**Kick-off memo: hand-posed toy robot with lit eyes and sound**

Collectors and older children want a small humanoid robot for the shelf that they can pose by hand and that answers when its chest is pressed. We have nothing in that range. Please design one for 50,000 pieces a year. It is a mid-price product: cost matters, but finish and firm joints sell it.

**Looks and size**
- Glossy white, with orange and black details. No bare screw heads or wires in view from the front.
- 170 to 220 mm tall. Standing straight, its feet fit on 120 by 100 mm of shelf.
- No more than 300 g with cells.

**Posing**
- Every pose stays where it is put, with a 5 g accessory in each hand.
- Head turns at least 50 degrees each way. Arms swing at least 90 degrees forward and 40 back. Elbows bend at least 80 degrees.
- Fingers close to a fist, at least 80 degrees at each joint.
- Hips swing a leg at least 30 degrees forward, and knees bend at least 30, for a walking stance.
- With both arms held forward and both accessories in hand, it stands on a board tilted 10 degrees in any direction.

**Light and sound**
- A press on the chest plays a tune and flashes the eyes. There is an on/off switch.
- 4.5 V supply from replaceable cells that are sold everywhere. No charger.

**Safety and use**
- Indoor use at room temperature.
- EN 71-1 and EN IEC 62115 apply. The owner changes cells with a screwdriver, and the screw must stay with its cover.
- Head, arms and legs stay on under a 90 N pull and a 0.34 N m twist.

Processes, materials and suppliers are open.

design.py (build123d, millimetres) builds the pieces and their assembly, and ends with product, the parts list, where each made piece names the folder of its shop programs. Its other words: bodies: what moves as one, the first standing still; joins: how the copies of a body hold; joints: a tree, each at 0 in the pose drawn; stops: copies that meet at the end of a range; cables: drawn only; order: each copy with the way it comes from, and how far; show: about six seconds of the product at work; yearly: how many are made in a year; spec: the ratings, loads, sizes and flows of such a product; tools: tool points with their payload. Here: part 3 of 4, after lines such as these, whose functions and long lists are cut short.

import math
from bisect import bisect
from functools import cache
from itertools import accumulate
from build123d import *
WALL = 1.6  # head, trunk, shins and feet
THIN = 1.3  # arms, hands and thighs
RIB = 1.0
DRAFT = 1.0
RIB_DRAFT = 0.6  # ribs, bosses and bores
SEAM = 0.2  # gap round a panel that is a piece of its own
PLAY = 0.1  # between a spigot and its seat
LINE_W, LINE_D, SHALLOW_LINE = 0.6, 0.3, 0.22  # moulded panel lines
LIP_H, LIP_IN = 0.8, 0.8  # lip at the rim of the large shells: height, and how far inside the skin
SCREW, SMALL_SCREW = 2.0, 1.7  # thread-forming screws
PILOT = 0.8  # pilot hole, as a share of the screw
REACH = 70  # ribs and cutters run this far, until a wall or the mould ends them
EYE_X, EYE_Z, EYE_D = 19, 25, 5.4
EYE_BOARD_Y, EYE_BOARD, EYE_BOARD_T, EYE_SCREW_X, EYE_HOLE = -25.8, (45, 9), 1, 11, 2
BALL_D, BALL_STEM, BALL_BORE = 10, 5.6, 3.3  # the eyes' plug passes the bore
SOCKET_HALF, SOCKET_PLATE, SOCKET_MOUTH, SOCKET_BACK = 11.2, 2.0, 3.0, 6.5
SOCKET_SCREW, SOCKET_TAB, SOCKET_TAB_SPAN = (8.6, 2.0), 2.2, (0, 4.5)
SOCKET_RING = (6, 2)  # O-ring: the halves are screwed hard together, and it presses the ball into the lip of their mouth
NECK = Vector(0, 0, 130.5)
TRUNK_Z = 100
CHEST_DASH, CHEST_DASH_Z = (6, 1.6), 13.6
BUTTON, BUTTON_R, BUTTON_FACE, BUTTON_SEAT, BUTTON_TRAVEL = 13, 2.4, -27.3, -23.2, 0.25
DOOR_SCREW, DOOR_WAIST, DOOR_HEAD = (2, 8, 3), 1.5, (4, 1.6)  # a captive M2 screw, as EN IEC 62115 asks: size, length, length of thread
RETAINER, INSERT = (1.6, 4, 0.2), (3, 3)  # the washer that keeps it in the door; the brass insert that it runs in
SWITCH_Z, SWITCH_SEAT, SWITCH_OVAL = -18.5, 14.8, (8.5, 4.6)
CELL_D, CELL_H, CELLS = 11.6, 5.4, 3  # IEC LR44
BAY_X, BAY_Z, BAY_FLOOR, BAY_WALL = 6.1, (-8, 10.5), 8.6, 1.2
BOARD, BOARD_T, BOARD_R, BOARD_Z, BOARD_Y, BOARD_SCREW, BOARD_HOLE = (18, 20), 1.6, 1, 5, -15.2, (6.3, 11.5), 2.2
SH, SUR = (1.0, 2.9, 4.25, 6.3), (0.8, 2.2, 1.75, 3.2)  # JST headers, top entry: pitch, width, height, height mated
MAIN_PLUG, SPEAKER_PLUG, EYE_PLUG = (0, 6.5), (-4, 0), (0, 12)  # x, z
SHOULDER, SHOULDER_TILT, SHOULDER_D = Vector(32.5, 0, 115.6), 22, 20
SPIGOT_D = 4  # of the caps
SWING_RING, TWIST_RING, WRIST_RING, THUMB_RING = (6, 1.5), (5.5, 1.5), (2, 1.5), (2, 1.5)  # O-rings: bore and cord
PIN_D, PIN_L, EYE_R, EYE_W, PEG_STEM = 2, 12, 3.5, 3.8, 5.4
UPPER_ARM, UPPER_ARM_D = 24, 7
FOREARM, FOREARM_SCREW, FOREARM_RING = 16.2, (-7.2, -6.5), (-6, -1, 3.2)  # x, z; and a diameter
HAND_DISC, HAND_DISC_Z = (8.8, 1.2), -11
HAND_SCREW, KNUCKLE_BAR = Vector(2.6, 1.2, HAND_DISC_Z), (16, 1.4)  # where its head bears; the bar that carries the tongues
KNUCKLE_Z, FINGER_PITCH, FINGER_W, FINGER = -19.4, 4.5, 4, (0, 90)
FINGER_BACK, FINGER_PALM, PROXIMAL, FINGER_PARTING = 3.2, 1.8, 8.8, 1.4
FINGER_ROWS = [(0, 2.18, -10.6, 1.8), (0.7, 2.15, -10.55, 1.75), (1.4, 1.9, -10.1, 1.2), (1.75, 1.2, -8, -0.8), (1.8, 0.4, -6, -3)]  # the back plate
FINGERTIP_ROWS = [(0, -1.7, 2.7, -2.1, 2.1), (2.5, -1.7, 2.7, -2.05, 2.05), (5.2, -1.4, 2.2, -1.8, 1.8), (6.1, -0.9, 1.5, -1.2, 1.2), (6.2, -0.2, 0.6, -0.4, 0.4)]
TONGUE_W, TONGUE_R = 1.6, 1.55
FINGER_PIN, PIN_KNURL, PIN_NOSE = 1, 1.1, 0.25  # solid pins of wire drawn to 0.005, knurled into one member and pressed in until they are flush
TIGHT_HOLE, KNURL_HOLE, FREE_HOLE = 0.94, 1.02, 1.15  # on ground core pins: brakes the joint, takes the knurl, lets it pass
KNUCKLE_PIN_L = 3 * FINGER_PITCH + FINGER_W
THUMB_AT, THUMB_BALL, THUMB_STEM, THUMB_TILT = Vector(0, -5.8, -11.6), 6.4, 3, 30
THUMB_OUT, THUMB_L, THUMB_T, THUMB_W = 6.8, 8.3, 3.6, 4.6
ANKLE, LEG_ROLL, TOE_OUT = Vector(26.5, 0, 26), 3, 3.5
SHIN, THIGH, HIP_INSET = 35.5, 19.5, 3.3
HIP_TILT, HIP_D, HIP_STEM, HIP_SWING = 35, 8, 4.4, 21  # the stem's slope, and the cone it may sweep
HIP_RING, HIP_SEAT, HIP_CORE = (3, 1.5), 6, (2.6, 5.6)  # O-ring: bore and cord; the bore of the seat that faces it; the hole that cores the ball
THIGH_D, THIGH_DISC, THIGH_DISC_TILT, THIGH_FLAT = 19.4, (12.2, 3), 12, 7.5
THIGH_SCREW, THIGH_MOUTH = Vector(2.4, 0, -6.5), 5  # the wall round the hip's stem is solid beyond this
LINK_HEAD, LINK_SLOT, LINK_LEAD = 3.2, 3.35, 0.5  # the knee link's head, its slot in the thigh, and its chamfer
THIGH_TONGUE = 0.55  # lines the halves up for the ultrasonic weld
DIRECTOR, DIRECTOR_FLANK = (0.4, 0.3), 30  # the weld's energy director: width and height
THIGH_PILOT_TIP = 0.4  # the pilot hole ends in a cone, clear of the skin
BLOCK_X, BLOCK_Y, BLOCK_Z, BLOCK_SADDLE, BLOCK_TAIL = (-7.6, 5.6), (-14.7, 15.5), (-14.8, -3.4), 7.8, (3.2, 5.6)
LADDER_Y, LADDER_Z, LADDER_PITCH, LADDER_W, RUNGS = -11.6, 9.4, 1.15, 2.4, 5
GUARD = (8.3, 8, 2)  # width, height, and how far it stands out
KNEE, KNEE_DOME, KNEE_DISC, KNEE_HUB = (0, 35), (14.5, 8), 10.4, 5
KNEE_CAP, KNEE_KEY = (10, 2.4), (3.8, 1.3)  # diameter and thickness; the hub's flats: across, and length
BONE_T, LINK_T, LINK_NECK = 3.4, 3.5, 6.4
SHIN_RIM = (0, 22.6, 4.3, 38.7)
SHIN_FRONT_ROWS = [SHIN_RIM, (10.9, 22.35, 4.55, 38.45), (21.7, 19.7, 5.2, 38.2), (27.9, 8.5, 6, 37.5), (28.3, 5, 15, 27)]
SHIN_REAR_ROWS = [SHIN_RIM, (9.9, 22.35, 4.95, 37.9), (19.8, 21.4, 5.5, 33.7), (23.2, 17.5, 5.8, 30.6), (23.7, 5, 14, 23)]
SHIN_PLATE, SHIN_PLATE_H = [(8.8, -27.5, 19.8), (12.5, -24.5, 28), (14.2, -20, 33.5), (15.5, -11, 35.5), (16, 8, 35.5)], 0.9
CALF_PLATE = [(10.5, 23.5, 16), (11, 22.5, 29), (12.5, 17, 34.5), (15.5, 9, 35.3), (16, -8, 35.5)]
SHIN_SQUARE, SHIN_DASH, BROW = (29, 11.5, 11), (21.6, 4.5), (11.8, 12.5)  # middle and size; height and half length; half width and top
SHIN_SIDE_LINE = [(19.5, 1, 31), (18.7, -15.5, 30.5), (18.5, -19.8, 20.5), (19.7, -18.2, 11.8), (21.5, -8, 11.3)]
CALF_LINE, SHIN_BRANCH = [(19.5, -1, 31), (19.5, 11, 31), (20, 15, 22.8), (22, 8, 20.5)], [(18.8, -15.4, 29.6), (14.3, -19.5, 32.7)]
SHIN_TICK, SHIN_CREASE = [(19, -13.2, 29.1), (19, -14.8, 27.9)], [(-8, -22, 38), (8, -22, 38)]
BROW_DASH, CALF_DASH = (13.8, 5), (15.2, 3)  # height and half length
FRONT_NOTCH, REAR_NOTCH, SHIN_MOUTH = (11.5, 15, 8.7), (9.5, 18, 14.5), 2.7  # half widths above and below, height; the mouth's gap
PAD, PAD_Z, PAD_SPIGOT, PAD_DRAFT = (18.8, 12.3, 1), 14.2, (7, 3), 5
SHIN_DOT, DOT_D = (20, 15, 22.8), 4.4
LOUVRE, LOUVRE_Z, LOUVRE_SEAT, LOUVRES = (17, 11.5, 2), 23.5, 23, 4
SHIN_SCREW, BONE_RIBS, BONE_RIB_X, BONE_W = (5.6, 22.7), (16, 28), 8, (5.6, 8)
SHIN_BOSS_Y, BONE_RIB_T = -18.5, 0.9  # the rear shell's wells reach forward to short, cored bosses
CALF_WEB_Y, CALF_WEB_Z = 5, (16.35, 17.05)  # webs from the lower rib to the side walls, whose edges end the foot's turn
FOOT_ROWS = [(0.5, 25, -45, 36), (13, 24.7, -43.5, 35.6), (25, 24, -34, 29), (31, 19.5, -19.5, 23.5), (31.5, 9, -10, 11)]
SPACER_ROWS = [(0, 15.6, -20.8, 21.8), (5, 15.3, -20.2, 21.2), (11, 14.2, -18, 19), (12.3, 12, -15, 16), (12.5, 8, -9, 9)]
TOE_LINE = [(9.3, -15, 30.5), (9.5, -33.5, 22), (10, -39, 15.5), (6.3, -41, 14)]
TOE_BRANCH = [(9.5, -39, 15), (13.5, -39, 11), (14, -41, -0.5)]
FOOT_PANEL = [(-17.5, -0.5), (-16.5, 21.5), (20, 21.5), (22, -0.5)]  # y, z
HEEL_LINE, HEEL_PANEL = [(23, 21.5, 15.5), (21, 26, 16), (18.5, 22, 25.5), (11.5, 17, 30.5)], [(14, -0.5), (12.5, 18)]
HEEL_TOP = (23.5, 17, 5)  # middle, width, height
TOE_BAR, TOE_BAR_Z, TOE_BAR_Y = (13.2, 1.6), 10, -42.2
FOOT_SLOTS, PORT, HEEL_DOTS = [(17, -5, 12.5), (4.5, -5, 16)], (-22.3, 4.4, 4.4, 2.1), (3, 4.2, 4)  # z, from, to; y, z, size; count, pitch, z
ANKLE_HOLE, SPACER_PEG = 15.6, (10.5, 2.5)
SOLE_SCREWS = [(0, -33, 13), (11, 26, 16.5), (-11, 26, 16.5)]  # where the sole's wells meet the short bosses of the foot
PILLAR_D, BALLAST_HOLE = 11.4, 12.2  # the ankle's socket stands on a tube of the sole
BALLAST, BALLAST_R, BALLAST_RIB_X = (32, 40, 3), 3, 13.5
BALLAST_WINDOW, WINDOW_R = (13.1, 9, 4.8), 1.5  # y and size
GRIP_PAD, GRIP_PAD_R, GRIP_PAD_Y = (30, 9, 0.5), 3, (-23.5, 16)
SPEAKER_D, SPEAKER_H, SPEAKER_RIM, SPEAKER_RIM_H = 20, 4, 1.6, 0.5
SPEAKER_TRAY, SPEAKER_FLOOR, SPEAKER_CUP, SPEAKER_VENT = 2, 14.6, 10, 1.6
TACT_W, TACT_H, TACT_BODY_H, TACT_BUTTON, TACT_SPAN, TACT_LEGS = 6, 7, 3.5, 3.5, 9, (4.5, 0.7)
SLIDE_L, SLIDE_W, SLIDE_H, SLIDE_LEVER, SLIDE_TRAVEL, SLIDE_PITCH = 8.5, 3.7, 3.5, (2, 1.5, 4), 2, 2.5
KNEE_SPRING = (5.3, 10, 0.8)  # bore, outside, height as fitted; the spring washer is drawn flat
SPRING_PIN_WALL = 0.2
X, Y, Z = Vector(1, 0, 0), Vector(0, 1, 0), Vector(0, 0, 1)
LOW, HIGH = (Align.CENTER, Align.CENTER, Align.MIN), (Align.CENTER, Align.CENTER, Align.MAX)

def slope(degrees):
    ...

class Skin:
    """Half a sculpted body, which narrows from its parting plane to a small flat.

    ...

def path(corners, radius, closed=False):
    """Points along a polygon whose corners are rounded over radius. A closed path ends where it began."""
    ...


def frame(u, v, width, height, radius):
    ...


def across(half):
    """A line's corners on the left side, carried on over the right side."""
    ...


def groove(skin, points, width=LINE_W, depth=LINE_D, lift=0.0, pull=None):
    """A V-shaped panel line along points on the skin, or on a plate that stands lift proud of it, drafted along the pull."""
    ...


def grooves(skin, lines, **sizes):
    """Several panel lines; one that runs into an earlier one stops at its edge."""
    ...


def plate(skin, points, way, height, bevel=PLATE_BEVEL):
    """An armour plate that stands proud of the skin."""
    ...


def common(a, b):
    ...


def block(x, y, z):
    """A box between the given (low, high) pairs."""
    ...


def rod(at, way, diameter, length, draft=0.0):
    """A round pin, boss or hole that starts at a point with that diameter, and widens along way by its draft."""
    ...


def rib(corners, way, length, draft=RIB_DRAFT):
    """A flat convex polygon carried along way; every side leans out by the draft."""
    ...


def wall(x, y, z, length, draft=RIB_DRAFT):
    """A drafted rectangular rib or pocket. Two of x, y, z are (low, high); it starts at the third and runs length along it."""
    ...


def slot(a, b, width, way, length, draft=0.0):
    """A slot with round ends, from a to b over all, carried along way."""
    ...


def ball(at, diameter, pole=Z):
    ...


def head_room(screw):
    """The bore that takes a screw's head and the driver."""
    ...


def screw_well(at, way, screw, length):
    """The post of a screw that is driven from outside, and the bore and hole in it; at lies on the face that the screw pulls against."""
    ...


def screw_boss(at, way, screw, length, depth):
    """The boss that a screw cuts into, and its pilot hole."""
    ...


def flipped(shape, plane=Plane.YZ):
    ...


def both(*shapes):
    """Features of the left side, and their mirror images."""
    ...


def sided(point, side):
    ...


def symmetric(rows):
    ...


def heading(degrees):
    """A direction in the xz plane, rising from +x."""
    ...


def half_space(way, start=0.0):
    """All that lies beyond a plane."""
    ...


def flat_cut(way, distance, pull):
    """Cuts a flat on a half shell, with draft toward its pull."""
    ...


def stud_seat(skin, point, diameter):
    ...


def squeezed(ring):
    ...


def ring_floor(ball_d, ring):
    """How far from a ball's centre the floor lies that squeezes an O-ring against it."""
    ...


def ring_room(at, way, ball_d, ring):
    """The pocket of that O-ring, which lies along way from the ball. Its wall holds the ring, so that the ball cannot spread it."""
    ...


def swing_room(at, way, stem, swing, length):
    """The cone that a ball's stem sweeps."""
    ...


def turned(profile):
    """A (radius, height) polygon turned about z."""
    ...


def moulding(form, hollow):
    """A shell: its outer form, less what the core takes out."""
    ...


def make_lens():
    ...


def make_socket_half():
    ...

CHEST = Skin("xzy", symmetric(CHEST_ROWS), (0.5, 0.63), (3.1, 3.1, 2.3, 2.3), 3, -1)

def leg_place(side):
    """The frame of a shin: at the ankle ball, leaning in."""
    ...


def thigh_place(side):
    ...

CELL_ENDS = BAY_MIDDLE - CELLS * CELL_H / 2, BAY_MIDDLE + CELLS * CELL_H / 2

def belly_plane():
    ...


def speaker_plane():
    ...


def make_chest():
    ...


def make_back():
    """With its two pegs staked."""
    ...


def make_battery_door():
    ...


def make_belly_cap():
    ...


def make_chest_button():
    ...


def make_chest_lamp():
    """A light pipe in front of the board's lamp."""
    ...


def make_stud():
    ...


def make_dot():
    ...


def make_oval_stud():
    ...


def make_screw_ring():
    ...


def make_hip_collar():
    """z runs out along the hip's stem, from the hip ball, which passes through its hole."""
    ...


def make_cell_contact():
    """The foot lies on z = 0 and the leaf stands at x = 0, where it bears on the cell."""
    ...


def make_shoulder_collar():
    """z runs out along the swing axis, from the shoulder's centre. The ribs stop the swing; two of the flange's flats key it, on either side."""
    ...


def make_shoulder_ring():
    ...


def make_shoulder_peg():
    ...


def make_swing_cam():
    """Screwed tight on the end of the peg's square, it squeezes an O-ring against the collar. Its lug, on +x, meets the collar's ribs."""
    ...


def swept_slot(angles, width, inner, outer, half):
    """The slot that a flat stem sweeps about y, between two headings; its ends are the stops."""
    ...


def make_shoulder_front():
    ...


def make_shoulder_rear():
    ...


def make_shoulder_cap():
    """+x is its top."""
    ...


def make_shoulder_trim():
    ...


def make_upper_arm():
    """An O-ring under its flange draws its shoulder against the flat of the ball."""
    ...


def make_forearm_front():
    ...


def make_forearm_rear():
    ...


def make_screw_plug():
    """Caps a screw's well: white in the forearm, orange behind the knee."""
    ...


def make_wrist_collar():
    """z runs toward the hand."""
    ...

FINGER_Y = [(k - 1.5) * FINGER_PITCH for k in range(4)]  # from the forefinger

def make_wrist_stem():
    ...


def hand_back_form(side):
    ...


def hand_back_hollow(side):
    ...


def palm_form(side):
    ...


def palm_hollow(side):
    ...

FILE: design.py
def make_hand_back_left():
    return moulding(hand_back_form(1), hand_back_hollow(1))


def make_hand_back_right():
    return moulding(hand_back_form(-1), hand_back_hollow(-1))


def make_palm_left():
    return moulding(palm_form(1), palm_hollow(1))


def make_palm_right():
    return moulding(palm_form(-1), palm_hollow(-1))


def make_hand_disc():
    diameter, height = HAND_DISC
    with BuildPart() as disc:
        Cylinder(diameter / 2, height, align=LOW)
        chamfer(disc.edges().sort_by(Axis.Z)[-1], 0.3)
        add(rod((0, -HAND_SCREW.Y, 0), -Z, head_room(SMALL_SCREW), 1.5))
    return disc.part


def finger_holes():
    """Both pins come from +y. The knuckle's passes the first cheek and is tight in the second."""
    return [rod((0, -FINGER_W, 0), Y, TIGHT_HOLE, FINGER_W).fuse(rod((0, 0, 0), Y, FREE_HOLE, REACH)), rod((0, -FINGER_W, -PROXIMAL), Y, KNURL_HOLE, REACH)]


def finger_channel():
    """Takes the tongues of hand and fingertip."""
    half = TONGUE_W / 2 + PLAY
    return wall(TONGUE_R + PLAY, (-half, half), (-PROXIMAL - 4, 3), -5)


def make_finger():
    """Origin on the knuckle's pin. The ends of the back plate stop both joints when straight, the palm side when bent."""
    cheek = FINGER_PALM - PLAY
    with BuildPart() as finger:
        with BuildSketch(Plane.XZ):
            Polygon((FINGER_PARTING, cheek - 0.1), (0, cheek), (-FINGER_PALM, 0), (-FINGER_PALM, -PROXIMAL), (0, -PROXIMAL - cheek), (FINGER_PARTING, 0.1 - PROXIMAL - cheek), align=None)
            with Locations((0, 0), (0, -PROXIMAL)):
                Circle(cheek)
            with Locations((FINGER_PARTING, 0)):
                Rectangle(4, 40, align=(Align.MIN, Align.CENTER), mode=Mode.SUBTRACT)
        extrude(amount=FINGER_W / 2, both=True)
        add(Pos(FINGER_PARTING, 0, 0) * Skin("yzx", symmetric(FINGER_ROWS), (0.5, 0.6), (5, 5, 4.5, 4.5), 3).solid())
        add([finger_channel(), *finger_holes()], mode=Mode.SUBTRACT)
    return finger.part


def make_fingertip():
    """Origin on the middle joint's pin."""
    with BuildPart() as tip:
        add(Pos(0, 0, -FINGER_PALM) * Skin("xyz", FINGERTIP_ROWS, (0.5, 0.5), (3, 3.4, 3.4, 3), 2.5, -1).solid())
        with BuildSketch(Plane.XZ):
            Circle(TONGUE_R)
            with Locations((0, -1.2)):
                Rectangle(2.4, 2.4)
            Circle(TIGHT_HOLE / 2, mode=Mode.SUBTRACT)
        extrude(amount=TONGUE_W / 2, both=True)
    return tip.part


def make_thumb():
    """Origin at its ball; the stem runs along -y and the thumb along -x."""
    root = THUMB_T / 2 + 0.6 - THUMB_OUT
    with BuildPart() as thumb:
        with Locations((1 - THUMB_L / 2, -THUMB_OUT, 0)):
            Box(THUMB_L + 2, THUMB_T, THUMB_W)
        fillet(thumb.edges(), 1.5)
        with BuildSketch():  # ball and stem, which is rounded into both ends
            with BuildLine():
                ThreePointArc((0, THUMB_BALL / 2), (THUMB_BALL / 2, 0), neck := (THUMB_STEM / 2, -math.sqrt(THUMB_BALL ** 2 - THUMB_STEM ** 2) / 2))
                Polyline(neck, (THUMB_STEM / 2, root), (THUMB_STEM / 2 + 0.25, root - 0.9), (THUMB_STEM / 2 + 0.25, -THUMB_OUT), (0, -THUMB_OUT), (0, THUMB_BALL / 2))
            make_face()
            fillet([v for v in vertices() if abs(v.X - THUMB_STEM / 2) < 0.01], 0.4)
        revolve(axis=Axis.Y)
        add(rod((-1.5, -THUMB_OUT, 0), -Y, 2.6, THUMB_T / 2 + 0.6))
        Hole(0.8)  # cores the ball
    return thumb.part


# ================================================================ thigh
HIP_STEM_WAY, DISC_WAY = heading(180 - HIP_TILT - LEG_ROLL), heading(THIGH_DISC_TILT)


def leg_sided(shape, side):
    return shape if side > 0 else flipped(shape)


def thigh_rim(play):
    """The inner half of the rim, carried on behind the parting: the tongue, or with play its groove."""
    strip, room = (rod((0, 0, 0), Y, THIGH_D - 2 * inset, THIGH_TONGUE + play).cut(half_space(DISC_WAY, THIGH_FLAT - inset)) for inset in (THIN / 2 + 0.05 - play, THIN + play))
    return strip.cut(room)


def thigh_director():
    """The ridge along the middle of the tongue, which melts in the weld and fills the tongue's play."""
    # Drawn as moulded, reaching into the rear half
    (width, height), middle = DIRECTOR, (THIN / 2 + 0.05 + THIN) / 2
    ridge, room = (rod((0, 0, 0), Y, THIGH_D - 2 * inset, height, -lean).cut(Pos(DISC_WAY * (THIGH_FLAT - inset)) * half_space(DISC_WAY + Y * slope(lean)))
                   for inset, lean in ((middle - width / 2, DIRECTOR_FLANK), (middle + width / 2, -DIRECTOR_FLANK)))
    return Pos(0, THIGH_TONGUE, 0) * ridge.cut(room)


@cache
def thigh_form(side, half):
    """half -1 is the front of the ball, which has the tongue, and 1 its rear, which has the screw's well."""
    with BuildPart() as form:
        add(common(ball((0, 0, 0), THIGH_D, Y), half_space(Y * half)))
        add(flat_cut(DISC_WAY, THIGH_FLAT, Y * half), mode=Mode.SUBTRACT)
        if half > 0:
            add(screw_well(THIGH_SCREW + Y * (LINK_SLOT / 2), Y, SMALL_SCREW, 10)[1][0], mode=Mode.SUBTRACT)
        else:
            add([thigh_rim(0), thigh_director()])
    return leg_sided(form.part, side)


@cache
def thigh_hollow(side, half):
    """An O-ring in the rear half presses the hip's ball into a hard seat in the front half."""
    start, bore = 1.8, HIP_RING[0] if half > 0 else HIP_SEAT
    tube = rod(Y * (half * start), Y * half, HIP_SEAT + 2 * THIN, 12, RIB_DRAFT).cut(rod((0, 0, 0), Y * half, bore, 14, -RIB_DRAFT))
    seat = common(ball((0, 0, 0), HIP_D + SEAM + PLAY, Y), half_space(Y, -start - 0.2))
    at = THIGH_SCREW + Y * (half * LINK_SLOT / 2)
    post, cuts = screw_well(at, Y, SMALL_SCREW, 10) if half > 0 else screw_boss(at, -Y, SMALL_SCREW, 10, 2 * SMALL_SCREW)
    pilot_tip = rod(at - Y * 2 * SMALL_SCREW, -Y, PILOT * SMALL_SCREW, THIGH_PILOT_TIP, -45)
    with BuildPart() as hollow:
        add(ball((0, 0, 0), THIGH_D - 2 * THIN, Y))
        add([flat_cut(DISC_WAY, THIGH_FLAT - THIN, Y * half), flat_cut(HIP_STEM_WAY, THIGH_MOUTH, Y * half), tube, post], mode=Mode.SUBTRACT)
        add(wall((at.X - 1.8, at.X + 3), at.Y, (-12, at.Z), half * 10), mode=Mode.SUBTRACT)  # ties the post to the wall
        add(rib([(0.2, at.Y, -2.9), (2, at.Y, -2.2), (at.X + 1, at.Y, at.Z + 1.5), (at.X - 1.4, at.Y, at.Z + 1)], Y * half, 10), mode=Mode.SUBTRACT)  # and to the seat
        for way in (1, -1):  # the stops of the leg's spread
            along, out = (heading(180 - HIP_TILT - LEG_ROLL + way * angle) for angle in (HIP_SWING, HIP_SWING + 90))
            add(rib([along * s + out * (HIP_STEM / 2 + t) for s, t in ((2.4, -0.2), (10, -0.2), (10, THIN), (2.4, THIN))], Y * half, 10), mode=Mode.SUBTRACT)
        add([ring_room((0, 0, 0), Y, HIP_D, HIP_RING), thigh_rim(PLAY / 2)] if half > 0 else [ball((0, 0, 0), HIP_D, Y), pilot_tip])
        add([seat, swing_room((0, 0, 0), HIP_STEM_WAY, HIP_STEM, HIP_SWING, 12), rod(DISC_WAY * 5.5, DISC_WAY, SPIGOT_D + PLAY, 5), cuts[1] if half > 0 else cuts])
        add(block((HIP_INSET - BONE_T / 2 - LINK_T - PLAY, THIGH_SCREW.X + 2.4), (-LINK_SLOT / 2, LINK_SLOT / 2), (-12, THIGH_SCREW.Z)))  # for the knee link
    return leg_sided(hollow.part, side)


def make_thigh_front_left():
    return moulding(thigh_form(1, -1), thigh_hollow(1, -1))


def make_thigh_rear_left():
    return moulding(thigh_form(1, 1), thigh_hollow(1, 1))


def make_thigh_front_right():
    return moulding(thigh_form(-1, -1), thigh_hollow(-1, -1))


def make_thigh_rear_right():
    return moulding(thigh_form(-1, 1), thigh_hollow(-1, 1))


def make_thigh_disc():
    """+x is its top."""
    r, height = THIGH_DISC[0] / 2, THIGH_DISC[1]
    with BuildPart() as disc:
        with BuildSketch(Plane.XZ):
            Polygon((0, height - WALL), (1, height - WALL), (1, -THIN), (SPIGOT_D / 2 - 0.1, -THIN), (SPIGOT_D / 2, 0), (r, 0), (r - 0.05, height - 1.5),
                    (r - 1.6, height), (0, height), align=None)
        revolve(axis=Axis.Z)
        add(turned([(3.2, 0), (r - 1.4, 0), (r - 1.8, height - WALL), (3.3, height - WALL)]), mode=Mode.SUBTRACT)
        add([rod((3.4, 0, height - 0.5), Z, 1.1, 1), slot((-3.6, 0, height - 0.2), (2.2, 0, height - 0.2), 0.6, Z, 1)], mode=Mode.SUBTRACT)
    return disc.part


def knee_block_slides(side):
    """The side cores: ladder vents, and the way to the thigh's screw. Origin over the knee, under the block."""
    cores, half, foot = {}, LADDER_W / 2, LADDER_Z - (RUNGS - 1) * LADDER_PITCH
    for face, way in zip(BLOCK_X, (-1, 1)):
        x, out = side * face, X * (side * way)
        steel = slot(Vector(x, LADDER_Y, foot - 0.9) - out * 0.35, Vector(x, LADDER_Y, LADDER_Z + 0.9) - out * 0.35, LADDER_W, out, REACH)
        rungs = [rib([Vector(x, LADDER_Y + a * (half - 0.6), LADDER_Z - k * LADDER_PITCH + b * 0.12) - out * 0.65 for a, b in ((1, 1), (-1, 1), (-1, -1), (1, -1))], out, 0.35, 35) for k in range(RUNGS)]
        cores["+X" if out.X > 0 else "-X"] = [steel.fuse(*rungs)]
    cores["+Y"] = [rod(sided(block_screw() + Y * 2, side), Y, head_room(SMALL_SCREW) - PLAY, REACH, RIB_DRAFT)]
    return cores


def knee_guard():
    """The pad on the front of the block; it runs down to the lower edge."""
    width, height, depth = GUARD
    with BuildPart() as guard:
        with BuildSketch():
            with Locations((sum(BLOCK_X) / 2, BLOCK_Y[0] + 0.8)):
                Rectangle(width, depth + 0.8, align=(Align.CENTER, Align.MAX))
        extrude(amount=height, taper=DRAFT)
        fillet([edge for edge in guard.edges() if edge.center().Y < BLOCK_Y[0] and edge.center().Z > 1], 1.3)
    return guard.part


def block_screw():
    return THIGH_SCREW - Vector(HIP_INSET, 0, BLOCK_Z[0])


def block_body(inset):
    """The block, or the room inside it, with the saddle for the left thigh."""
    hip, height = Vector(-HIP_INSET, 0, -BLOCK_Z[0]), BLOCK_Z[1] - BLOCK_Z[0]
    with BuildPart() as body:
        with BuildSketch(Plane.XY.offset(-inset)):
            with Locations((sum(BLOCK_X) / 2, sum(BLOCK_Y) / 2)):
                RectangleRounded(BLOCK_X[1] - BLOCK_X[0] - 2 * inset, BLOCK_Y[1] - BLOCK_Y[0] - 2 * inset, 2.5 - inset)
        extrude(amount=height, taper=DRAFT)
        if not inset:
            fillet(body.faces().sort_by(Axis.Z)[-1].edges(), 1.8)
        add([ball(hip, THIGH_D + PLAY + 2 * inset, Y), rod(hip - X * 10, X, 2 * (BLOCK_SADDLE + inset), 30)], mode=Mode.SUBTRACT)
    return body.part


@cache
def knee_block_form(side):
    with BuildPart() as form:
        add([block_body(0), knee_guard()])
    return leg_sided(form.part, side)


@cache
def knee_block_hollow(side):
    knee, (near, far) = Vector(0, 0, -THIGH - BLOCK_Z[0]), BLOCK_TAIL
    with BuildPart() as hollow:
        add([block_body(THIN), wall((sum(BLOCK_X) / 2 - 2.4, sum(BLOCK_X) / 2 + 2.4), (BLOCK_Y[0] - 0.4, BLOCK_Y[0] + 2), GUARD[1] - WALL, -GUARD[1])])  # cores the guard
        add(wall((-10, 10), (BLOCK_Y[1] - 2 * THIN, BLOCK_Y[1] + 1), -2, 16), mode=Mode.SUBTRACT)  # the seat of the plug
        add(rod(knee - X * 10, X, 2 * KNEE_DOME[1] + 0.5, 20))
        add(rib([(-10, 0, -1), (-10, 0, near - 0.3), (-10, BLOCK_Y[1] + 1, far), (-10, BLOCK_Y[1] + 1, -1)], X, 20, 0))  # room for the knee's bend
        add(block((-BONE_T / 2 - LINK_T - PLAY / 2, block_screw().X + 2.4), (-LINK_NECK / 2 - PLAY, LINK_NECK / 2 + PLAY), (0, 9)))
    return leg_sided(hollow.part, side)


def knee_block(side):
    with BuildPart() as piece:
        add(moulding(knee_block_form(side), knee_block_hollow(side)))
        add([steel for cores in knee_block_slides(side).values() for steel in cores], mode=Mode.SUBTRACT)
    return piece.part


def make_knee_block_left():
    return knee_block(1)


def make_knee_block_right():
    return knee_block(-1)


def link_screw_hole():
    return rod((block_screw().X, -LINK_HEAD, THIGH + THIGH_SCREW.Z), Y, SMALL_SCREW + 0.2, REACH)

def make_knee_link():
    """Origin on the knee's axis. It lies on the inner side of the bone and reaches over it; its head is clamped in the thigh."""
    head, neck, disc = LINK_HEAD / 2, LINK_NECK / 2, KNEE_DISC / 2
    top, shoulder, far = THIGH + THIGH_SCREW.Z + 2.2, THIGH - THIGH_D / 2 - PLAY, block_screw().X + 2.3
    half = [(disc - 0.6, 2.3), (neck, disc + 0.2), (neck, shoulder), (head, shoulder), (head, top)]
    with BuildPart() as link:
        with BuildSketch(Plane.YZ.offset(-BONE_T / 2)):
            Circle(disc)
            Polygon(*across(half), align=None)
            Circle(KNEE_HUB / 2 + PLAY, mode=Mode.SUBTRACT)
        extrude(amount=-LINK_T)
        with BuildSketch(Plane.YZ.offset(-BONE_T / 2)):
            Polygon(*across(half[1:]), align=None)
        extrude(amount=far + BONE_T / 2)
        chamfer(link.faces().sort_by(Axis.Z)[-1].edges(), LINK_LEAD)
        add(link_screw_hole(), mode=Mode.SUBTRACT)
    return link.part


def make_knee_cap():
    """Keyed on the flats of the bone's hub and screwed tight on its end, so that the knee can't undo the screw. z runs away from the bone."""
    (diameter, thickness), (flats, key) = KNEE_CAP, KNEE_KEY
    with BuildPart() as cap:
        with BuildSketch():
            Circle(diameter / 2)
        extrude(amount=thickness, taper=DRAFT)
        with BuildSketch():
            Circle(KNEE_HUB / 2 + PLAY / 2)
            Rectangle(diameter, flats + PLAY, mode=Mode.INTERSECT)
        extrude(amount=key, mode=Mode.SUBTRACT)
        Hole((SCREW + 0.2) / 2)
    return cap.part


def make_shin_bone():
    """Origin at the ankle ball. The shin's ribs lie above and below its wide part; the knee link turns on its hub."""
    narrow, wide = BONE_W
    (flats, key), seat = KNEE_KEY, -BONE_T / 2 - LINK_T - KNEE_SPRING[2]
    with BuildPart() as bone:
        with BuildSketch(Plane.YZ):
            with Locations((0, SHIN / 2)):
                Rectangle(narrow, SHIN)
            with Locations((0, (BONE_RIBS[0] + 1.2 + BONE_RIBS[1]) / 2)):
                Rectangle(wide, BONE_RIBS[1] - BONE_RIBS[0] - 1.2 - PLAY)
            with Locations((0, SHIN)):
                Circle(KNEE_DISC / 2)
        extrude(amount=BONE_T / 2, both=True)
        add([ball((0, 0, 0), BALL_D, X), rod((seat - key, 0, SHIN), X, KNEE_HUB - 0.12, key - seat - 1, RIB_DRAFT)])
        add([wall(seat + SEAM, (side * flats / 2, side * KNEE_HUB), (SHIN - KNEE_HUB, SHIN + KNEE_HUB), -2) for side in (1, -1)], mode=Mode.SUBTRACT)
        add(both(rod(X * 0.8, X, BALL_BORE + 0.6, 7, DRAFT)), mode=Mode.SUBTRACT)  # cores the ball
        add(rod((-0.02, 0, SHIN), -X, PILOT * SCREW, 8), mode=Mode.SUBTRACT)
    return bone.part


# ================================================================ shin
SHIN_SKINS = {half: Skin("xzy", symmetric(rows), (0.5, 0.3), (2.8, 2.8, 4.4, 4.4), 4, half) for half, rows in ((-1, SHIN_FRONT_ROWS), (1, SHIN_REAR_ROWS))}


def knee_dome(inset):
    length, radius = (size - inset for size in KNEE_DOME)
    with BuildPart() as dome:
        with BuildSketch():
            SlotOverall(2 * length, 2 * radius)
            split(bisect_by=Plane.XZ)
        revolve(axis=Axis.X)
    return Pos(0, 0, SHIN) * Rot(-90, 0, 0) * dome.part


def shin_wells():
    return [screw_well((side * SHIN_SCREW[0], SHIN_BOSS_Y, SHIN_SCREW[1]), Y, SCREW, 46) for side in (1, -1)]


def dash(skin, z, half_length, depth, lift=0.0):
    return groove(skin, skin.seen(path([(-half_length, z), (half_length, z)], 0), "y" if skin.way > 0 else "-y"), 0.9, depth, lift)


@cache
def shin_form(half):
    skin = SHIN_SKINS[half]
    lines = [path(SHIN_SIDE_LINE, 4), path(SHIN_BRANCH, 0)] if half < 0 else [path(CALF_LINE, 4)]
    with BuildPart() as form:
        add(skin.solid())
        add(grooves(skin, [[sided(p, side) for p in line] for line in lines for side in (1, -1)]), mode=Mode.SUBTRACT)
        add(plate(skin, path(across(SHIN_PLATE if half < 0 else CALF_PLATE), 3.5, True), Vector(0, 0.6 * half, 0.8), SHIN_PLATE_H))
        add(common(knee_dome(0), half_space(Y * half)))
        if half < 0:
            middle, width, height = SHIN_SQUARE
            add(plate(skin, skin.seen(frame(0, BROW[1] - 2.6, 2 * BROW[0], 5.2, 2.4), "-y"), -Y, 0.8, 50))
            add([groove(skin, skin.seen(frame(0, middle, width, height, 2), "-y"), lift=SHIN_PLATE_H), dash(skin, *SHIN_DASH, 0.25, SHIN_PLATE_H)], mode=Mode.SUBTRACT)
            add([*both(groove(skin, path(SHIN_TICK, 0))), groove(skin, path(SHIN_CREASE, 0), lift=SHIN_PLATE_H), dash(skin, *BROW_DASH, 0.15)], mode=Mode.SUBTRACT)
            add(skin.plug(LIP_IN + PLAY / 2, -LIP_H, 0).cut(block((-KNEE_DOME[0], KNEE_DOME[0]), (-2, 2), (SHIN - 3, 50))))
        else:
            width, height, _ = LOUVRE
            add(wall((-width / 2 - PLAY, width / 2 + PLAY), LOUVRE_SEAT, (LOUVRE_Z - height / 2 - PLAY, LOUVRE_Z + height / 2 + PLAY), 4), mode=Mode.SUBTRACT)
            add(dash(skin, *CALF_DASH, 0.3), mode=Mode.SUBTRACT)
            add([common(post, half_space(-Y, -1)) for post, _ in shin_wells()])
            add([cuts[0] for _, cuts in shin_wells()] + both(stud_seat(skin, SHIN_DOT, DOT_D)), mode=Mode.SUBTRACT)
    return form.part


def pad_holes(half):
    """Notches in the rim, for the spigots of the side pads."""
    y, z = (size / 2 + PLAY / 2 for size in PAD_SPIGOT)
    return both(wall((SHIN_RIM[1] - 4, SHIN_RIM[1] + 1), half * y, (PAD_Z - z, PAD_Z + z), -half * (y + 2)))


@cache
def shin_hollow(half):
    skin, (above, below, notch) = SHIN_SKINS[half], FRONT_NOTCH if half < 0 else REAR_NOTCH
    bosses = [screw_boss((side * SHIN_SCREW[0], SHIN_BOSS_Y, SHIN_SCREW[1]), -Y, SCREW, 12, 7.5) for side in (1, -1)]
    posts, holes = zip(*(bosses if half < 0 else [(post, cuts[1]) for post, cuts in shin_wells()]))
    bone_x, bone_y = BONE_T / 2 + PLAY / 2, BONE_W[0] / 2 + PLAY / 2
    slot_x = BONE_T / 2 + LINK_T + SEAM
    with BuildPart() as hollow:
        add([skin.solid(WALL, LIP_H + 0.5), knee_dome(WALL)])
        if half > 0:
            add(skin.plug(LIP_IN, -1, LIP_H + PLAY).cut(block((1 - KNEE_DOME[0], KNEE_DOME[0] - 1), (-2, 2), (SHIN - 2.5, 50))))
            add(wall((-LOUVRE[0] / 2 - THIN, LOUVRE[0] / 2 + THIN), LOUVRE_SEAT - THIN, (BONE_RIBS[0] + 0.6, LOUVRE_Z + LOUVRE[1] / 2 + THIN), 4), mode=Mode.SUBTRACT)
            add(both(wall((BONE_RIB_X - RIB, SHIN_RIM[1]), CALF_WEB_Y, CALF_WEB_Z, 20, 0.5)), mode=Mode.SUBTRACT)
        add([*posts, *(wall((-BONE_RIB_X, BONE_RIB_X), 0, (z, z + BONE_RIB_T), half * 30, 0.5) for z in (BONE_RIBS[0] + 1.15 - BONE_RIB_T, BONE_RIBS[1] + 0.05))], mode=Mode.SUBTRACT)
        add([*holes, block((-bone_x, bone_x), (-bone_y, bone_y), (BONE_RIBS[0] - 1, BONE_RIBS[1] + 2))])
        add(SPACER.plug(-SHIN_MOUTH, 0, 8))  # open below, round the ankle's spacer
        add(rib([(-below, half * 32, 4), (-above, half * 32, notch), (above, half * 32, notch), (below, half * 32, 4)], Y * -half, 22))
        add(pad_holes(half))
        knee_slot = Pos(0, 0, SHIN) * Rot(0, 0, 90) * swept_slot([90 - bend for bend in KNEE], LINK_NECK + 0.06, 3, 10, slot_x + 0.3)  # its ends stop the knee
        add(common(knee_slot, wall((-slot_x, slot_x), half * 9, (SHIN, 50), -half * 11)))
    return hollow.part


def make_shin_front():
    return moulding(shin_form(-1), shin_hollow(-1))


def make_shin_rear():
    return moulding(shin_form(1), shin_hollow(1))


def pad_place():
    """On the left side of a shin."""
    return Plane((SHIN_RIM[1], 0, PAD_Z), x_dir=Y, z_dir=X).location


@cache
def shin_pad_form():
    length, height, proud = PAD
    with BuildPart() as form:
        with BuildSketch(Plane.XY.offset(-2)):
            RectangleRounded(length, height, 4.6)
        extrude(amount=2 + proud, taper=PAD_DRAFT)
        fillet(form.faces().sort_by(Axis.Z)[-1].edges(), 0.9)
    return form.part


@cache
def shin_pad_hollow():
    shin = SHIN_SKINS[1].solid(-0.02)
    with BuildPart() as hollow:
        add(pad_place().inverse() * shin.fuse(flipped(shin, Plane.XZ)))
        add(wall((-PAD_SPIGOT[0] / 2, PAD_SPIGOT[0] / 2), (-PAD_SPIGOT[1] / 2, PAD_SPIGOT[1] / 2), -WALL, 3, 0), mode=Mode.SUBTRACT)
    return hollow.part


def make_shin_pad():
    return moulding(shin_pad_form(), shin_pad_hollow())


def make_louvre():
    width, height, thickness = LOUVRE
    with BuildPart() as louvre:
        Box(width, height, thickness, align=LOW)
        chamfer(louvre.faces().sort_by(Axis.Z)[-1].edges(), 0.7)
        with Locations((0, 0, thickness)):
            with GridLocations(0, 2.3, 1, LOUVRES):
                Box(width - 5, 1, 1.2, mode=Mode.SUBTRACT)
        for side in (1, -1):  # pegs for the screws' wells
            at = (side * SHIN_SCREW[0], SHIN_SCREW[1] - LOUVRE_Z, 0)
            add(rod(at, -Z, head_room(SCREW) + 0.72, 2.4))
            add(rod(at, -Z, 2.8, 3), mode=Mode.SUBTRACT)
    return louvre.part


# ================================================================ foot
FOOT = Skin("xyz", symmetric(FOOT_ROWS), (0.5, 0.57), (3.4, 3.4, 2.7, 2.7), 3, start=-0.9)
SPACER = Skin("xyz", symmetric(SPACER_ROWS), (0.5, 0.5), (2.6, 2.6, 2.6, 2.6), 2.6, start=0.7)
SOLE_Z = FOOT_ROWS[0][0]


def foot_slides():
    """The side cores: slots and a port on each side, the toe bar's slot, and the dots in the heel."""
    port_y, port_z, port_l, port_h = PORT
    port_x, heel_y = FOOT.hit(Vector(0, port_y, port_z), X).X - 1, FOOT.hit(Z * HEEL_DOTS[2], Y).Y - 0.8
    side = [slot((port_x, port_y - port_l / 2, port_z), (port_x, port_y + port_l / 2, port_z), port_h, X, REACH)]
    for z, first, last in FOOT_SLOTS:
        x = FOOT.hit(Z * z, X).X - 0.7
        side.append(slot((x, first, z), (x, last, z), 1.2, X, REACH))
    count, pitch, z = HEEL_DOTS
    return {"+X": side, "-X": [flipped(steel) for steel in side], "+Y": [rod(((k - (count - 1) / 2) * pitch, heel_y, z), Y, 1.5, REACH) for k in range(count)],
            "-Y": [slot((-TOE_BAR[0] / 2, TOE_BAR_Y + 2, TOE_BAR_Z), (TOE_BAR[0] / 2, TOE_BAR_Y + 2, TOE_BAR_Z), TOE_BAR[1], -Y, REACH)]}


@cache
def foot_form():
    def below(line):  # ends a line that would run past the rim just above it
        return [p if p.Z > SOLE_Z else Vector(p.X, p.Y, SOLE_Z + 0.3) for p in line]

    panel = FOOT.seen(path([(y, max(z, SOLE_Z + 0.3)) for y, z in FOOT_PANEL], 7), "x")
    heel = FOOT.seen(path([(x, max(z, SOLE_Z + 0.3)) for x, z in across(HEEL_PANEL)], 6), "y")
    lines = [path(across(TOE_LINE), 3), heel, FOOT.seen(frame(0, *HEEL_TOP, 2), "y")]
    lines += [[sided(p, side) for p in line] for line in (panel, below(path(TOE_BRANCH, 1.5)), path(HEEL_LINE, 2)) for side in (1, -1)]
    with BuildPart() as form:
        add(FOOT.solid())
        add(grooves(FOOT, lines, depth=SHALLOW_LINE), mode=Mode.SUBTRACT)
    return form.part


@cache
def foot_hollow():
    bosses = [screw_boss(at, Z, SCREW, 20, 7.2) for at in SOLE_SCREWS]
    with BuildPart() as hollow:
        add(FOOT.solid(WALL, 0.5))
        add([boss for boss, _ in bosses], mode=Mode.SUBTRACT)
        add(both(wall((BALLAST_RIB_X - RIB / 2, BALLAST_RIB_X + RIB / 2), (4, 12), SOLE_Z + WALL + BALLAST[2], 30),
                 wall((BALLAST_RIB_X - RIB / 2, BALLAST_RIB_X + RIB / 2), (-12, -4), SOLE_Z + WALL + BALLAST[2], 30)), mode=Mode.SUBTRACT)  # hold the ballast down
        for side in (1, -1):  # a rib holds the socket down, and a pocket steadies the top of the sole's channel
            near, far, cheek = side * (SOCKET_HALF + 0.3), side * (SOCKET_HALF + SOCKET_TAB + RIB + 0.5), SOCKET_PLATE + RIB + 0.35
            add([wall((-cheek - 0.5, cheek + 0.5), (near + side * 0.1, side * (SOCKET_HALF + 1.7)), ANKLE.Z + 0.03, 8),
                 wall((-cheek - 0.5, cheek + 0.5), (far, far + side * RIB), ANKLE.Z - 3, 10),
                 *both(wall((cheek, cheek + RIB), (near, far + side * (RIB + 0.1)), ANKLE.Z - 3, 10))], mode=Mode.SUBTRACT)
        add([pilot for _, pilot in bosses] + [rod(Z * 27, Z, ANKLE_HOLE, 8)] + both(rod((SPACER_PEG[0], 0, 27), Z, SPACER_PEG[1] + PLAY, 8)))
    return hollow.part


def make_foot():
    with BuildPart() as foot:
        add(moulding(foot_form(), foot_hollow()))
        add([steel for cores in foot_slides().values() for steel in cores], mode=Mode.SUBTRACT)
    return foot.part


def make_toe_bar():
    length, height = TOE_BAR
    with BuildPart() as bar:
        add(slot((-length / 2 + 0.03, 0, 0), (length / 2 - 0.03, 0, 0), height - 0.06, Z, 2.2))
    return bar.part


def sole_wells():
    return [screw_well(at, -Z, SCREW, at[2]) for at in SOLE_SCREWS]


def make_sole():
    top, near, seat = SOLE_Z + WALL, SOCKET_HALF + PLAY, ANKLE.Z - SOCKET_BACK + PLAY
    jaw = SOCKET_PLATE + 0.05
    with BuildPart() as sole:
        add(FOOT.plug(WALL + 0.35, 0, WALL))
        add([common(post, half_space(Z, SOLE_Z + 0.5)) for post, _ in sole_wells()])
        add([cut for _, cuts in sole_wells() for cut in cuts], mode=Mode.SUBTRACT)
        pillar = rod(Z * (seat + 0.2), -Z, PILLAR_D, seat - top + 0.5, RIB_DRAFT).cut(rod(Z * (seat + 0.3), -Z, PILLAR_D - 2 * RIB, seat, -RIB_DRAFT))
        add(pillar.cut(common(*both(half_space(Z - X * slope(DRAFT), seat)))))  # its top follows the draft of the socket's back
        for side in (1, -1):  # the tabs of the ankle socket are cemented in these channels
            height, far = ANKLE.Z - top + 0.5, near + SOCKET_TAB + PLAY
            add([wall((x * (jaw + 0.05), x * (jaw + 0.05 + RIB)), (side * (near + 0.25), side * (far + RIB)), ANKLE.Z, -height) for x in (1, -1)])
            add(wall((-jaw - RIB, jaw + RIB), (side * far, side * (far + RIB + 0.02)), ANKLE.Z - 0.02, -height))
    return sole.part


def make_ballast():
    with BuildPart() as ballast:
        with BuildSketch():
            RectangleRounded(*BALLAST[:2], BALLAST_R)
            with GridLocations(0, 2 * BALLAST_WINDOW[0], 1, 2):
                RectangleRounded(*BALLAST_WINDOW[1:], WINDOW_R, mode=Mode.SUBTRACT)
            Circle(BALLAST_HOLE / 2, mode=Mode.SUBTRACT)
        extrude(amount=BALLAST[2])
    return ballast.part


def make_grip_pad():
    with BuildPart() as pad:
        with BuildSketch():
            RectangleRounded(*GRIP_PAD[:2], GRIP_PAD_R)
        extrude(amount=GRIP_PAD[2])
    return pad.part


def spacer_pegs():
    top = FOOT.hit(Vector(SPACER_PEG[0], 0, 10), Z).Z - ANKLE.Z
    return both(rod((SPACER_PEG[0], 0, top - 2), Z, SPACER_PEG[1] - 0.04, 9, RIB_DRAFT))


@cache
def spacer_form():
    return SPACER.solid()


@cache
def spacer_hollow():
    with BuildPart() as hollow:
        add([SPACER.solid(THIN, 0.5), Pos(0, 0, -ANKLE.Z) * FOOT.solid(-0.02), rod(Z * 5, Z, ANKLE_HOLE, 10)])
        add(spacer_pegs(), mode=Mode.SUBTRACT)
    return hollow.part


def make_ankle_spacer():
    return moulding(spacer_form(), spacer_hollow())


# ================================================================ bought parts
def tapping_screw(d, length):
    head, height = round(1.9 * d, 1), 0.83 * d
    with BuildPart() as screw:
        with BuildSketch(Plane.XZ):
            Polygon((0, -length), (0.1 * d, -length), (d / 2, 0.8 * d - length), (d / 2, 0), (head / 2, 0), (head / 2, 0.48 * d), (0.65 * d, height), (0, height), align=None)
        revolve(axis=Axis.Z)
    return screw.part


def make_screw_2x8():
    return tapping_screw(SCREW, 8)


def make_screw_2x6():
    return tapping_screw(SCREW, 6)


def make_screw_17x8():
    return tapping_screw(SMALL_SCREW, 8)


def make_screw_17x5():
    return tapping_screw(SMALL_SCREW, 5)


def make_door_screw():
    (d, length, thread), (head, height) = DOOR_SCREW, DOOR_HEAD
    with BuildPart() as screw:
        with BuildSketch(Plane.XZ):
            Polygon((0, -length), (d / 2 - 0.2, -length), (d / 2, 0.2 - length), (d / 2, thread - length), (DOOR_WAIST / 2, thread - length), (DOOR_WAIST / 2, 0),
                    (head / 2, 0), (head / 2, 0.6 * height), (0.3 * head, height), (0, height), align=None)
        revolve(axis=Axis.Z)
    return screw.part


def make_door_insert():
    with BuildPart() as insert:
        Cylinder(INSERT[0] / 2, INSERT[1], align=HIGH)
        Hole(DOOR_SCREW[0] / 2)
    return insert.part


def make_arm_pin():
    # Squeezed, as it sits in its hole
    with BuildPart() as pin:
        Cylinder(PIN_D / 2, PIN_L, align=LOW)
        chamfer(pin.edges().filter_by(GeomType.CIRCLE), PIN_D / 12)
        Hole(PIN_D / 2 - SPRING_PIN_WALL)
        Box(PIN_D, 0.2, PIN_L, align=(Align.MIN, Align.CENTER, Align.MIN), mode=Mode.SUBTRACT)
    return pin.part


def knurled_pin(length, behind, knurl):
    """Its nose is at z = 0; so much of it is plain behind the knurl."""
    with BuildPart() as pin:
        Cylinder(FINGER_PIN / 2, length, align=LOW)
        chamfer(pin.edges().sort_by(Axis.Z)[0], PIN_NOSE)
        with Locations((0, 0, length - behind)):
            Cylinder(PIN_KNURL / 2, knurl, align=HIGH)  # the knurl is drawn plain
    return pin.part


def make_knuckle_pin():
    return knurled_pin(KNUCKLE_PIN_L, (FINGER_W - TONGUE_W) / 2, TONGUE_W)


def make_finger_pin():
    return knurled_pin(FINGER_W, 0, 1)


def washer(bore, diameter, thickness):
    with BuildPart() as piece:
        Cylinder(diameter / 2, thickness, align=LOW)
        Hole(bore / 2)
    return piece.part


def make_door_retainer():
    # Its teeth are drawn as a plain bore
    return washer(*RETAINER)


def make_knee_spring():
    return washer(*KNEE_SPRING)


def o_ring(bore, cord):
    # Drawn round, reaching into the faces that squeeze it
    with BuildPart() as ring:
        Torus((bore + cord) / 2, cord / 2)
    return ring.part


def make_swing_o_ring():
    return o_ring(*SWING_RING)


def make_twist_o_ring():
    return o_ring(*TWIST_RING)


def make_wrist_o_ring():
    return o_ring(*WRIST_RING)


def make_thumb_o_ring():
    return o_ring(*THUMB_RING)


def make_hip_o_ring():
    return o_ring(*HIP_RING)


def make_socket_o_ring():
    return o_ring(*SOCKET_RING)


def make_cell():
    """The can is the plus pole; the minus cap stands out of it at the top."""
    with BuildPart() as cell:
        Cylinder(CELL_D / 2, CELL_H - 0.3, align=LOW)
        Cylinder(CELL_D / 2 - 1, CELL_H, align=LOW)
    return cell.part


def board_plug(series, ways):
    """A JST header with its keyed plug in it."""
    pitch, width, height, mated = series
    with BuildPart() as unit:
        Box((ways + 2) * pitch, width, height, align=LOW)
        Box((ways + 1) * pitch, width - 0.6, mated, align=LOW)
    return unit.part


def make_main_plug():
    return board_plug(SH, 3)


def make_eye_plug():
    return board_plug(SUR, 2)


def make_speaker_plug():
    return board_plug(SH, 2)


def make_speaker_basket():
    a, b, g = SPEAKER_D / 2 - SPEAKER_RIM - 0.8, SPEAKER_FLOOR / 2, -SPEAKER_RIM_H
    with BuildPart() as basket:
        with BuildSketch(Plane.XZ):
            with BuildLine():
                Polyline((0, -SPEAKER_TRAY), (b, -SPEAKER_TRAY), (a, g), (SPEAKER_D / 2, g), (SPEAKER_D / 2, g - 0.5), (a + 0.5, g - 0.5),
                         (b + 0.4, -SPEAKER_TRAY - 0.5), (0, -SPEAKER_TRAY - 0.5), close=True)
            make_face()
        revolve(axis=Axis.Z)
        with PolarLocations((SPEAKER_CUP + SPEAKER_FLOOR) / 4, 6):
            Cylinder(SPEAKER_VENT / 2, 100, mode=Mode.SUBTRACT)
        with Locations((0, 0, -SPEAKER_H)):
            Cylinder(SPEAKER_CUP / 2, SPEAKER_H - SPEAKER_TRAY, align=LOW)  # the magnet in its cup
        fillet(basket.edges().group_by(Axis.Z)[0], 0.5)
    return basket.part


def make_speaker_cone():
    a, g, c = SPEAKER_D / 2 - SPEAKER_RIM, -SPEAKER_RIM_H, SPEAKER_CUP * 0.36
    roll, low = 0.07 * SPEAKER_D, -SPEAKER_TRAY + 0.6
    with BuildPart() as cone:
        with BuildSketch(Plane.XZ):
            with BuildLine():
                for up in (0, 0.25):
                    Line((a - 0.02, g + up), (a - 0.8, g + up))
                    ThreePointArc((a - 0.8, g + up), (a - 0.8 - roll / 2, g + up + 0.1 * roll), (a - 0.8 - roll, g + up))
                    Line((a - 0.8 - roll, g + up), (c, low + up))
                    ThreePointArc((c, low + up), (c / 2, low + up + 0.19 * c), (0, low + up + 0.25 * c))
                Line((a - 0.02, g), (a - 0.02, g + 0.25))
                Line((0, low + 0.25 * c), (0, low + 0.25 * c + 0.25))
            make_face()
        revolve(axis=Axis.Z)
    return cone.part


def make_speaker_gasket():
    with BuildPart() as gasket:
        Cylinder(SPEAKER_D / 2, SPEAKER_RIM_H, align=HIGH)
        Cylinder(SPEAKER_D / 2 - SPEAKER_RIM, SPEAKER_RIM_H, align=HIGH, mode=Mode.SUBTRACT)
    return gasket.part


def make_speaker_terminals():
    wide, y = (SPEAKER_FLOOR - SPEAKER_CUP) / 2 - 0.6, -(SPEAKER_FLOOR + SPEAKER_CUP) / 4
    with BuildPart() as terminals:
        with Locations((0, y, -SPEAKER_TRAY - 0.5)):
            Box(SPEAKER_CUP * 0.38, wide, 0.6, align=HIGH)
        with Locations([(side * SPEAKER_CUP * 0.1, y, -SPEAKER_TRAY - 1.1) for side in (1, -1)]):
            Cylinder(wide * 0.4, 0.2, align=HIGH)  # solder
    return terminals.part


def make_tact_switch_body():
    side = TACT_W / 2
    leg = [(side - 0.3, 1), (side - 0.3, 1.3), (side + 0.7, 1.3), (side + 0.7, 0.3), (TACT_SPAN / 2, 0.3), (TACT_SPAN / 2, 0), (side + 0.4, 0), (side + 0.4, 1)]
    with BuildPart() as body:
        Box(TACT_W, TACT_W, TACT_BODY_H - 0.4, align=LOW)
        Box(TACT_W - 0.3, TACT_W - 0.3, TACT_BODY_H, align=LOW)  # the steel cover
        with Locations((0, 0, TACT_BODY_H + 0.1)):
            with GridLocations(0.76 * TACT_W, 0.76 * TACT_W, 2, 2):
                Cylinder(0.07 * TACT_W, 0.2)
        with Locations((0, 0, TACT_BODY_H - 0.8 - BUTTON_TRAVEL)):
            Cylinder(TACT_BUTTON / 2 + 0.1, 2, align=LOW, mode=Mode.SUBTRACT)
        for y in (-TACT_LEGS[0] / 2, TACT_LEGS[0] / 2):
            with BuildSketch(Plane.XZ.offset(y)):
                with BuildLine():
                    Polyline(*leg, close=True)
                make_face()
                mirror(about=Plane.YZ)
            extrude(amount=TACT_LEGS[1] / 2, both=True)
    return body.part


def make_tact_switch_button():
    with BuildPart() as button:
        with Locations((0, 0, TACT_BODY_H - 0.8)):
            Cylinder(TACT_BUTTON / 2, TACT_H - TACT_BODY_H + 0.8, align=LOW)
        chamfer(button.faces().sort_by(Axis.Z)[-1].edges(), 0.15)
    return button.part


def make_slide_switch_body():
    with BuildPart() as body:
        Box(SLIDE_L - 0.4, SLIDE_W - 0.4, SLIDE_H, align=LOW)
        with Locations((0, 0, SLIDE_H)):
            Box(SLIDE_L, SLIDE_W, SLIDE_H - 0.8, align=HIGH)  # the steel frame
            Box(SLIDE_LEVER[0] + SLIDE_TRAVEL + 0.2, SLIDE_LEVER[1] + 0.2, 2, mode=Mode.SUBTRACT)
        with Locations((0, 0, -1.2)):
            with GridLocations(SLIDE_PITCH, 0, 3, 1):
                Box(0.6, 0.4, 4)
    return body.part


def make_slide_switch_lever():
    with BuildPart() as lever:
        with Locations((-SLIDE_TRAVEL / 2, 0, SLIDE_H - 0.95)):
            Box(*SLIDE_LEVER[:2], SLIDE_LEVER[2] + 0.95, align=LOW)
    return lever.part


HEAD_TURN, HEAD_NOD = 17, -14.5
ARM_POSE = {1: dict(swing=97, lift=3, twist=51, elbow=13, wrist=(25, 4, -13)), -1: dict(swing=1, lift=15, twist=16, elbow=18, wrist=(-13, 2, -13))}
FINGER_POSE = {1: [(39, 73), (52, 70), (67, 72), (88, 83)], -1: [(90, 90)] * 4}  # knuckle and middle joint, from the forefinger
THUMB_POSE = {1: -20, -1: -20}
SIDES = (1, -1)  # left, right; copy 1 of a pair is the left one

TRUNK_AT = Pos(0, 0, TRUNK_Z)
HEAD_AT = Pos(NECK) * Rot(0, 0, HEAD_TURN) * Rot(HEAD_NOD, 0, 0)


def facing(origin, way, top):
    return Plane(origin, x_dir=top, z_dir=way).location


def arm_places(side):
    """The frames down an arm. The right arm is the left one turned about z, so its front is +y."""
    pose, at = ARM_POSE[side], {}
    turn, tilt, lean = pose["wrist"]
    at["collar"] = Rot(0, 0, 90 - 90 * side) * Pos(SHOULDER) * Rot(0, -SHOULDER_TILT, 0)
    at["peg"] = at["collar"] * Rot(-side * pose["swing"], 0, 0)
    at["shoulder"] = at["peg"] * Rot(0, -pose["lift"], 0)
    at["upper arm"] = at["shoulder"] * Rot(0, 0, side * pose["twist"])
    at["forearm"] = at["upper arm"] * Pos(0, 0, -UPPER_ARM) * Rot(0, pose["elbow"], 0)
    at["hand"] = at["forearm"] * Pos(0, 0, -FOREARM) * Rot(0, 0, side * turn) * Rot(0, tilt, 0) * Rot(side * lean, 0, 0)
    at["thumb"] = at["hand"] * Pos(0, side * THUMB_AT.Y, THUMB_AT.Z) * Rot(0, THUMB_POSE[side], 0) * Rot(90 - 90 * side, 0, 0)
    at["fingers"] = [at["hand"] * Pos(0, side * y, KNUCKLE_Z) * Rot(0, root, 0) for y, (root, _) in zip(FINGER_Y, FINGER_POSE[side])]
    at["tips"] = [finger * Pos(0, 0, -PROXIMAL) * Rot(0, middle, 0) for finger, (_, middle) in zip(at["fingers"], FINGER_POSE[side])]
    return at


def leg_places(side):
    at = {"foot": Pos(side * ANKLE.X, 0, 0) * Rot(0, 0, side * TOE_OUT), "shin": leg_place(side), "thigh": thigh_place(side)}
    at["socket"] = at["foot"] * Pos(0, 0, ANKLE.Z) * Rot(0, 180, 0)
    at["bone"] = at["shin"] * Rot(0, 0, 90 - 90 * side)
    at["knee"] = at["bone"] * Pos(0, 0, SHIN)
    at["block"] = at["shin"] * Pos(0, 0, SHIN + THIGH + BLOCK_Z[0])
    return at


ARMS, LEGS = {side: arm_places(side) for side in SIDES}, {side: leg_places(side) for side in SIDES}
SOCKET_AT = [HEAD_AT, LEGS[1]["socket"], LEGS[-1]["socket"]]
SOCKETS = [place * Rot(0, 0, turn) for place in SOCKET_AT for turn in (0, 180)]
BOARD_AT = TRUNK_AT * facing((0, BOARD_Y + BOARD_T, BOARD_Z), -Y, X)
EYE_BOARD_AT = HEAD_AT * facing((0, EYE_BOARD_Y + EYE_BOARD_T, EYE_Z), -Y, X)
MAIN_PLUG_AT, SPEAKER_PLUG_AT, EYE_PLUG_AT = (BOARD_AT * Pos(x, z - BOARD_Z, 0) * Rot(180, 0, 0) for x, z in (MAIN_PLUG, SPEAKER_PLUG, EYE_PLUG))
TACT_AT = BOARD_AT * Pos(0, -BOARD_Z, BOARD_T)
SPEAKER_AT = TRUNK_AT * speaker_plane().location * Rot(0, 0, -90)
SWITCH_AT = TRUNK_AT * facing((0, SWITCH_SEAT - SLIDE_H, SWITCH_Z), Y, X)
CONTACTS_AT = [TRUNK_AT * facing((0, BAY_FLOOR - BAY_WALL, end), Y, Z * way) for end, way in zip(CELL_ENDS, (-1, 1))]


def arms(link, place=Location()):
    return [ARMS[side][link] * place for side in SIDES]


def legs(link, *places):
    return [LEGS[side][link] * place for side in SIDES for place in places or [Location()]]


def screwed(origin, way):
    """A screw whose head bears at origin and faces way."""
    return Plane(origin, z_dir=way).location


def against_ball(at, way, ball_d, ring):
    """An O-ring in its pocket."""
    return Plane(Vector(at) + way * (ring_floor(ball_d, ring) - squeezed(ring) / 2), z_dir=way).location


def on_skin(skin, x, z, way, sunk):
    return skin.hit(Vector(x, skin.centre.Y, z), way) - way * sunk


if __name__ == "__main__":
    socket_half, lens, cell, contact = make_socket_half(), make_lens(), make_cell(), make_cell_contact()
    stud, dot, oval_stud, screw_ring = make_stud(), make_dot(), make_oval_stud(), make_screw_ring()
    shoulder_collar, shoulder_ring, shoulder_peg, swing_cam = make_shoulder_collar(), make_shoulder_ring(), make_shoulder_peg(), make_swing_cam()
    shoulder_front, shoulder_rear, shoulder_cap, shoulder_trim = make_shoulder_front(), make_shoulder_rear(), make_shoulder_cap(), make_shoulder_trim()
    upper_arm, forearm_front, forearm_rear, screw_plug = make_upper_arm(), make_forearm_front(), make_forearm_rear(), make_screw_plug()
    wrist_collar, wrist_stem, hand_disc = make_wrist_collar(), make_wrist_stem(), make_hand_disc()
    finger, fingertip, thumb = make_finger(), make_fingertip(), make_thumb()
    hip_collar, thigh_disc, eye_plug, socket_o_ring = make_hip_collar(), make_thigh_disc(), make_eye_plug(), make_socket_o_ring()
    knee_link, shin_bone, shin_front, shin_rear = make_knee_link(), make_shin_bone(), make_shin_front(), make_shin_rear()
    shin_pad, louvre, ankle_spacer, foot, toe_bar = make_shin_pad(), make_louvre(), make_ankle_spacer(), make_foot(), make_toe_bar()
    sole, ballast, grip_pad = make_sole(), make_ballast(), make_grip_pad()
    screw_2x8, screw_2x6, screw_17x8, screw_17x5 = make_screw_2x8(), make_screw_2x6(), make_screw_17x8(), make_screw_17x5()
    arm_pin, knuckle_pin, finger_pin, knee_cap = make_arm_pin(), make_knuckle_pin(), make_finger_pin(), make_knee_cap()
    knee_spring, swing_o_ring, twist_o_ring = make_knee_spring(), make_swing_o_ring(), make_twist_o_ring()
    wrist_o_ring, thumb_o_ring, hip_o_ring = make_wrist_o_ring(), make_thumb_o_ring(), make_hip_o_ring()
    along_y, outboard, hub = Rot(-90, 0, 0), facing((0, 0, 0), X, Z), BONE_T / 2 + LINK_T
    assembly = Compound(children=[
        TRUNK_AT * make_chest(),  # Chest-1
        TRUNK_AT * make_back(),  # Back-1
        TRUNK_AT * make_battery_door(),  # Battery door-1
        TRUNK_AT * belly_plane().location * make_belly_cap(),  # Belly cap-1
        TRUNK_AT * facing((0, BUTTON_SEAT + 1, 0), -Y, X) * make_chest_button(),  # Chest button-1

        TRUNK_AT * facing(on_skin(CHEST, 0, CHEST_DASH_Z, -Y, 3), -Y, X) * make_chest_lamp(),  # Chest lamp-1
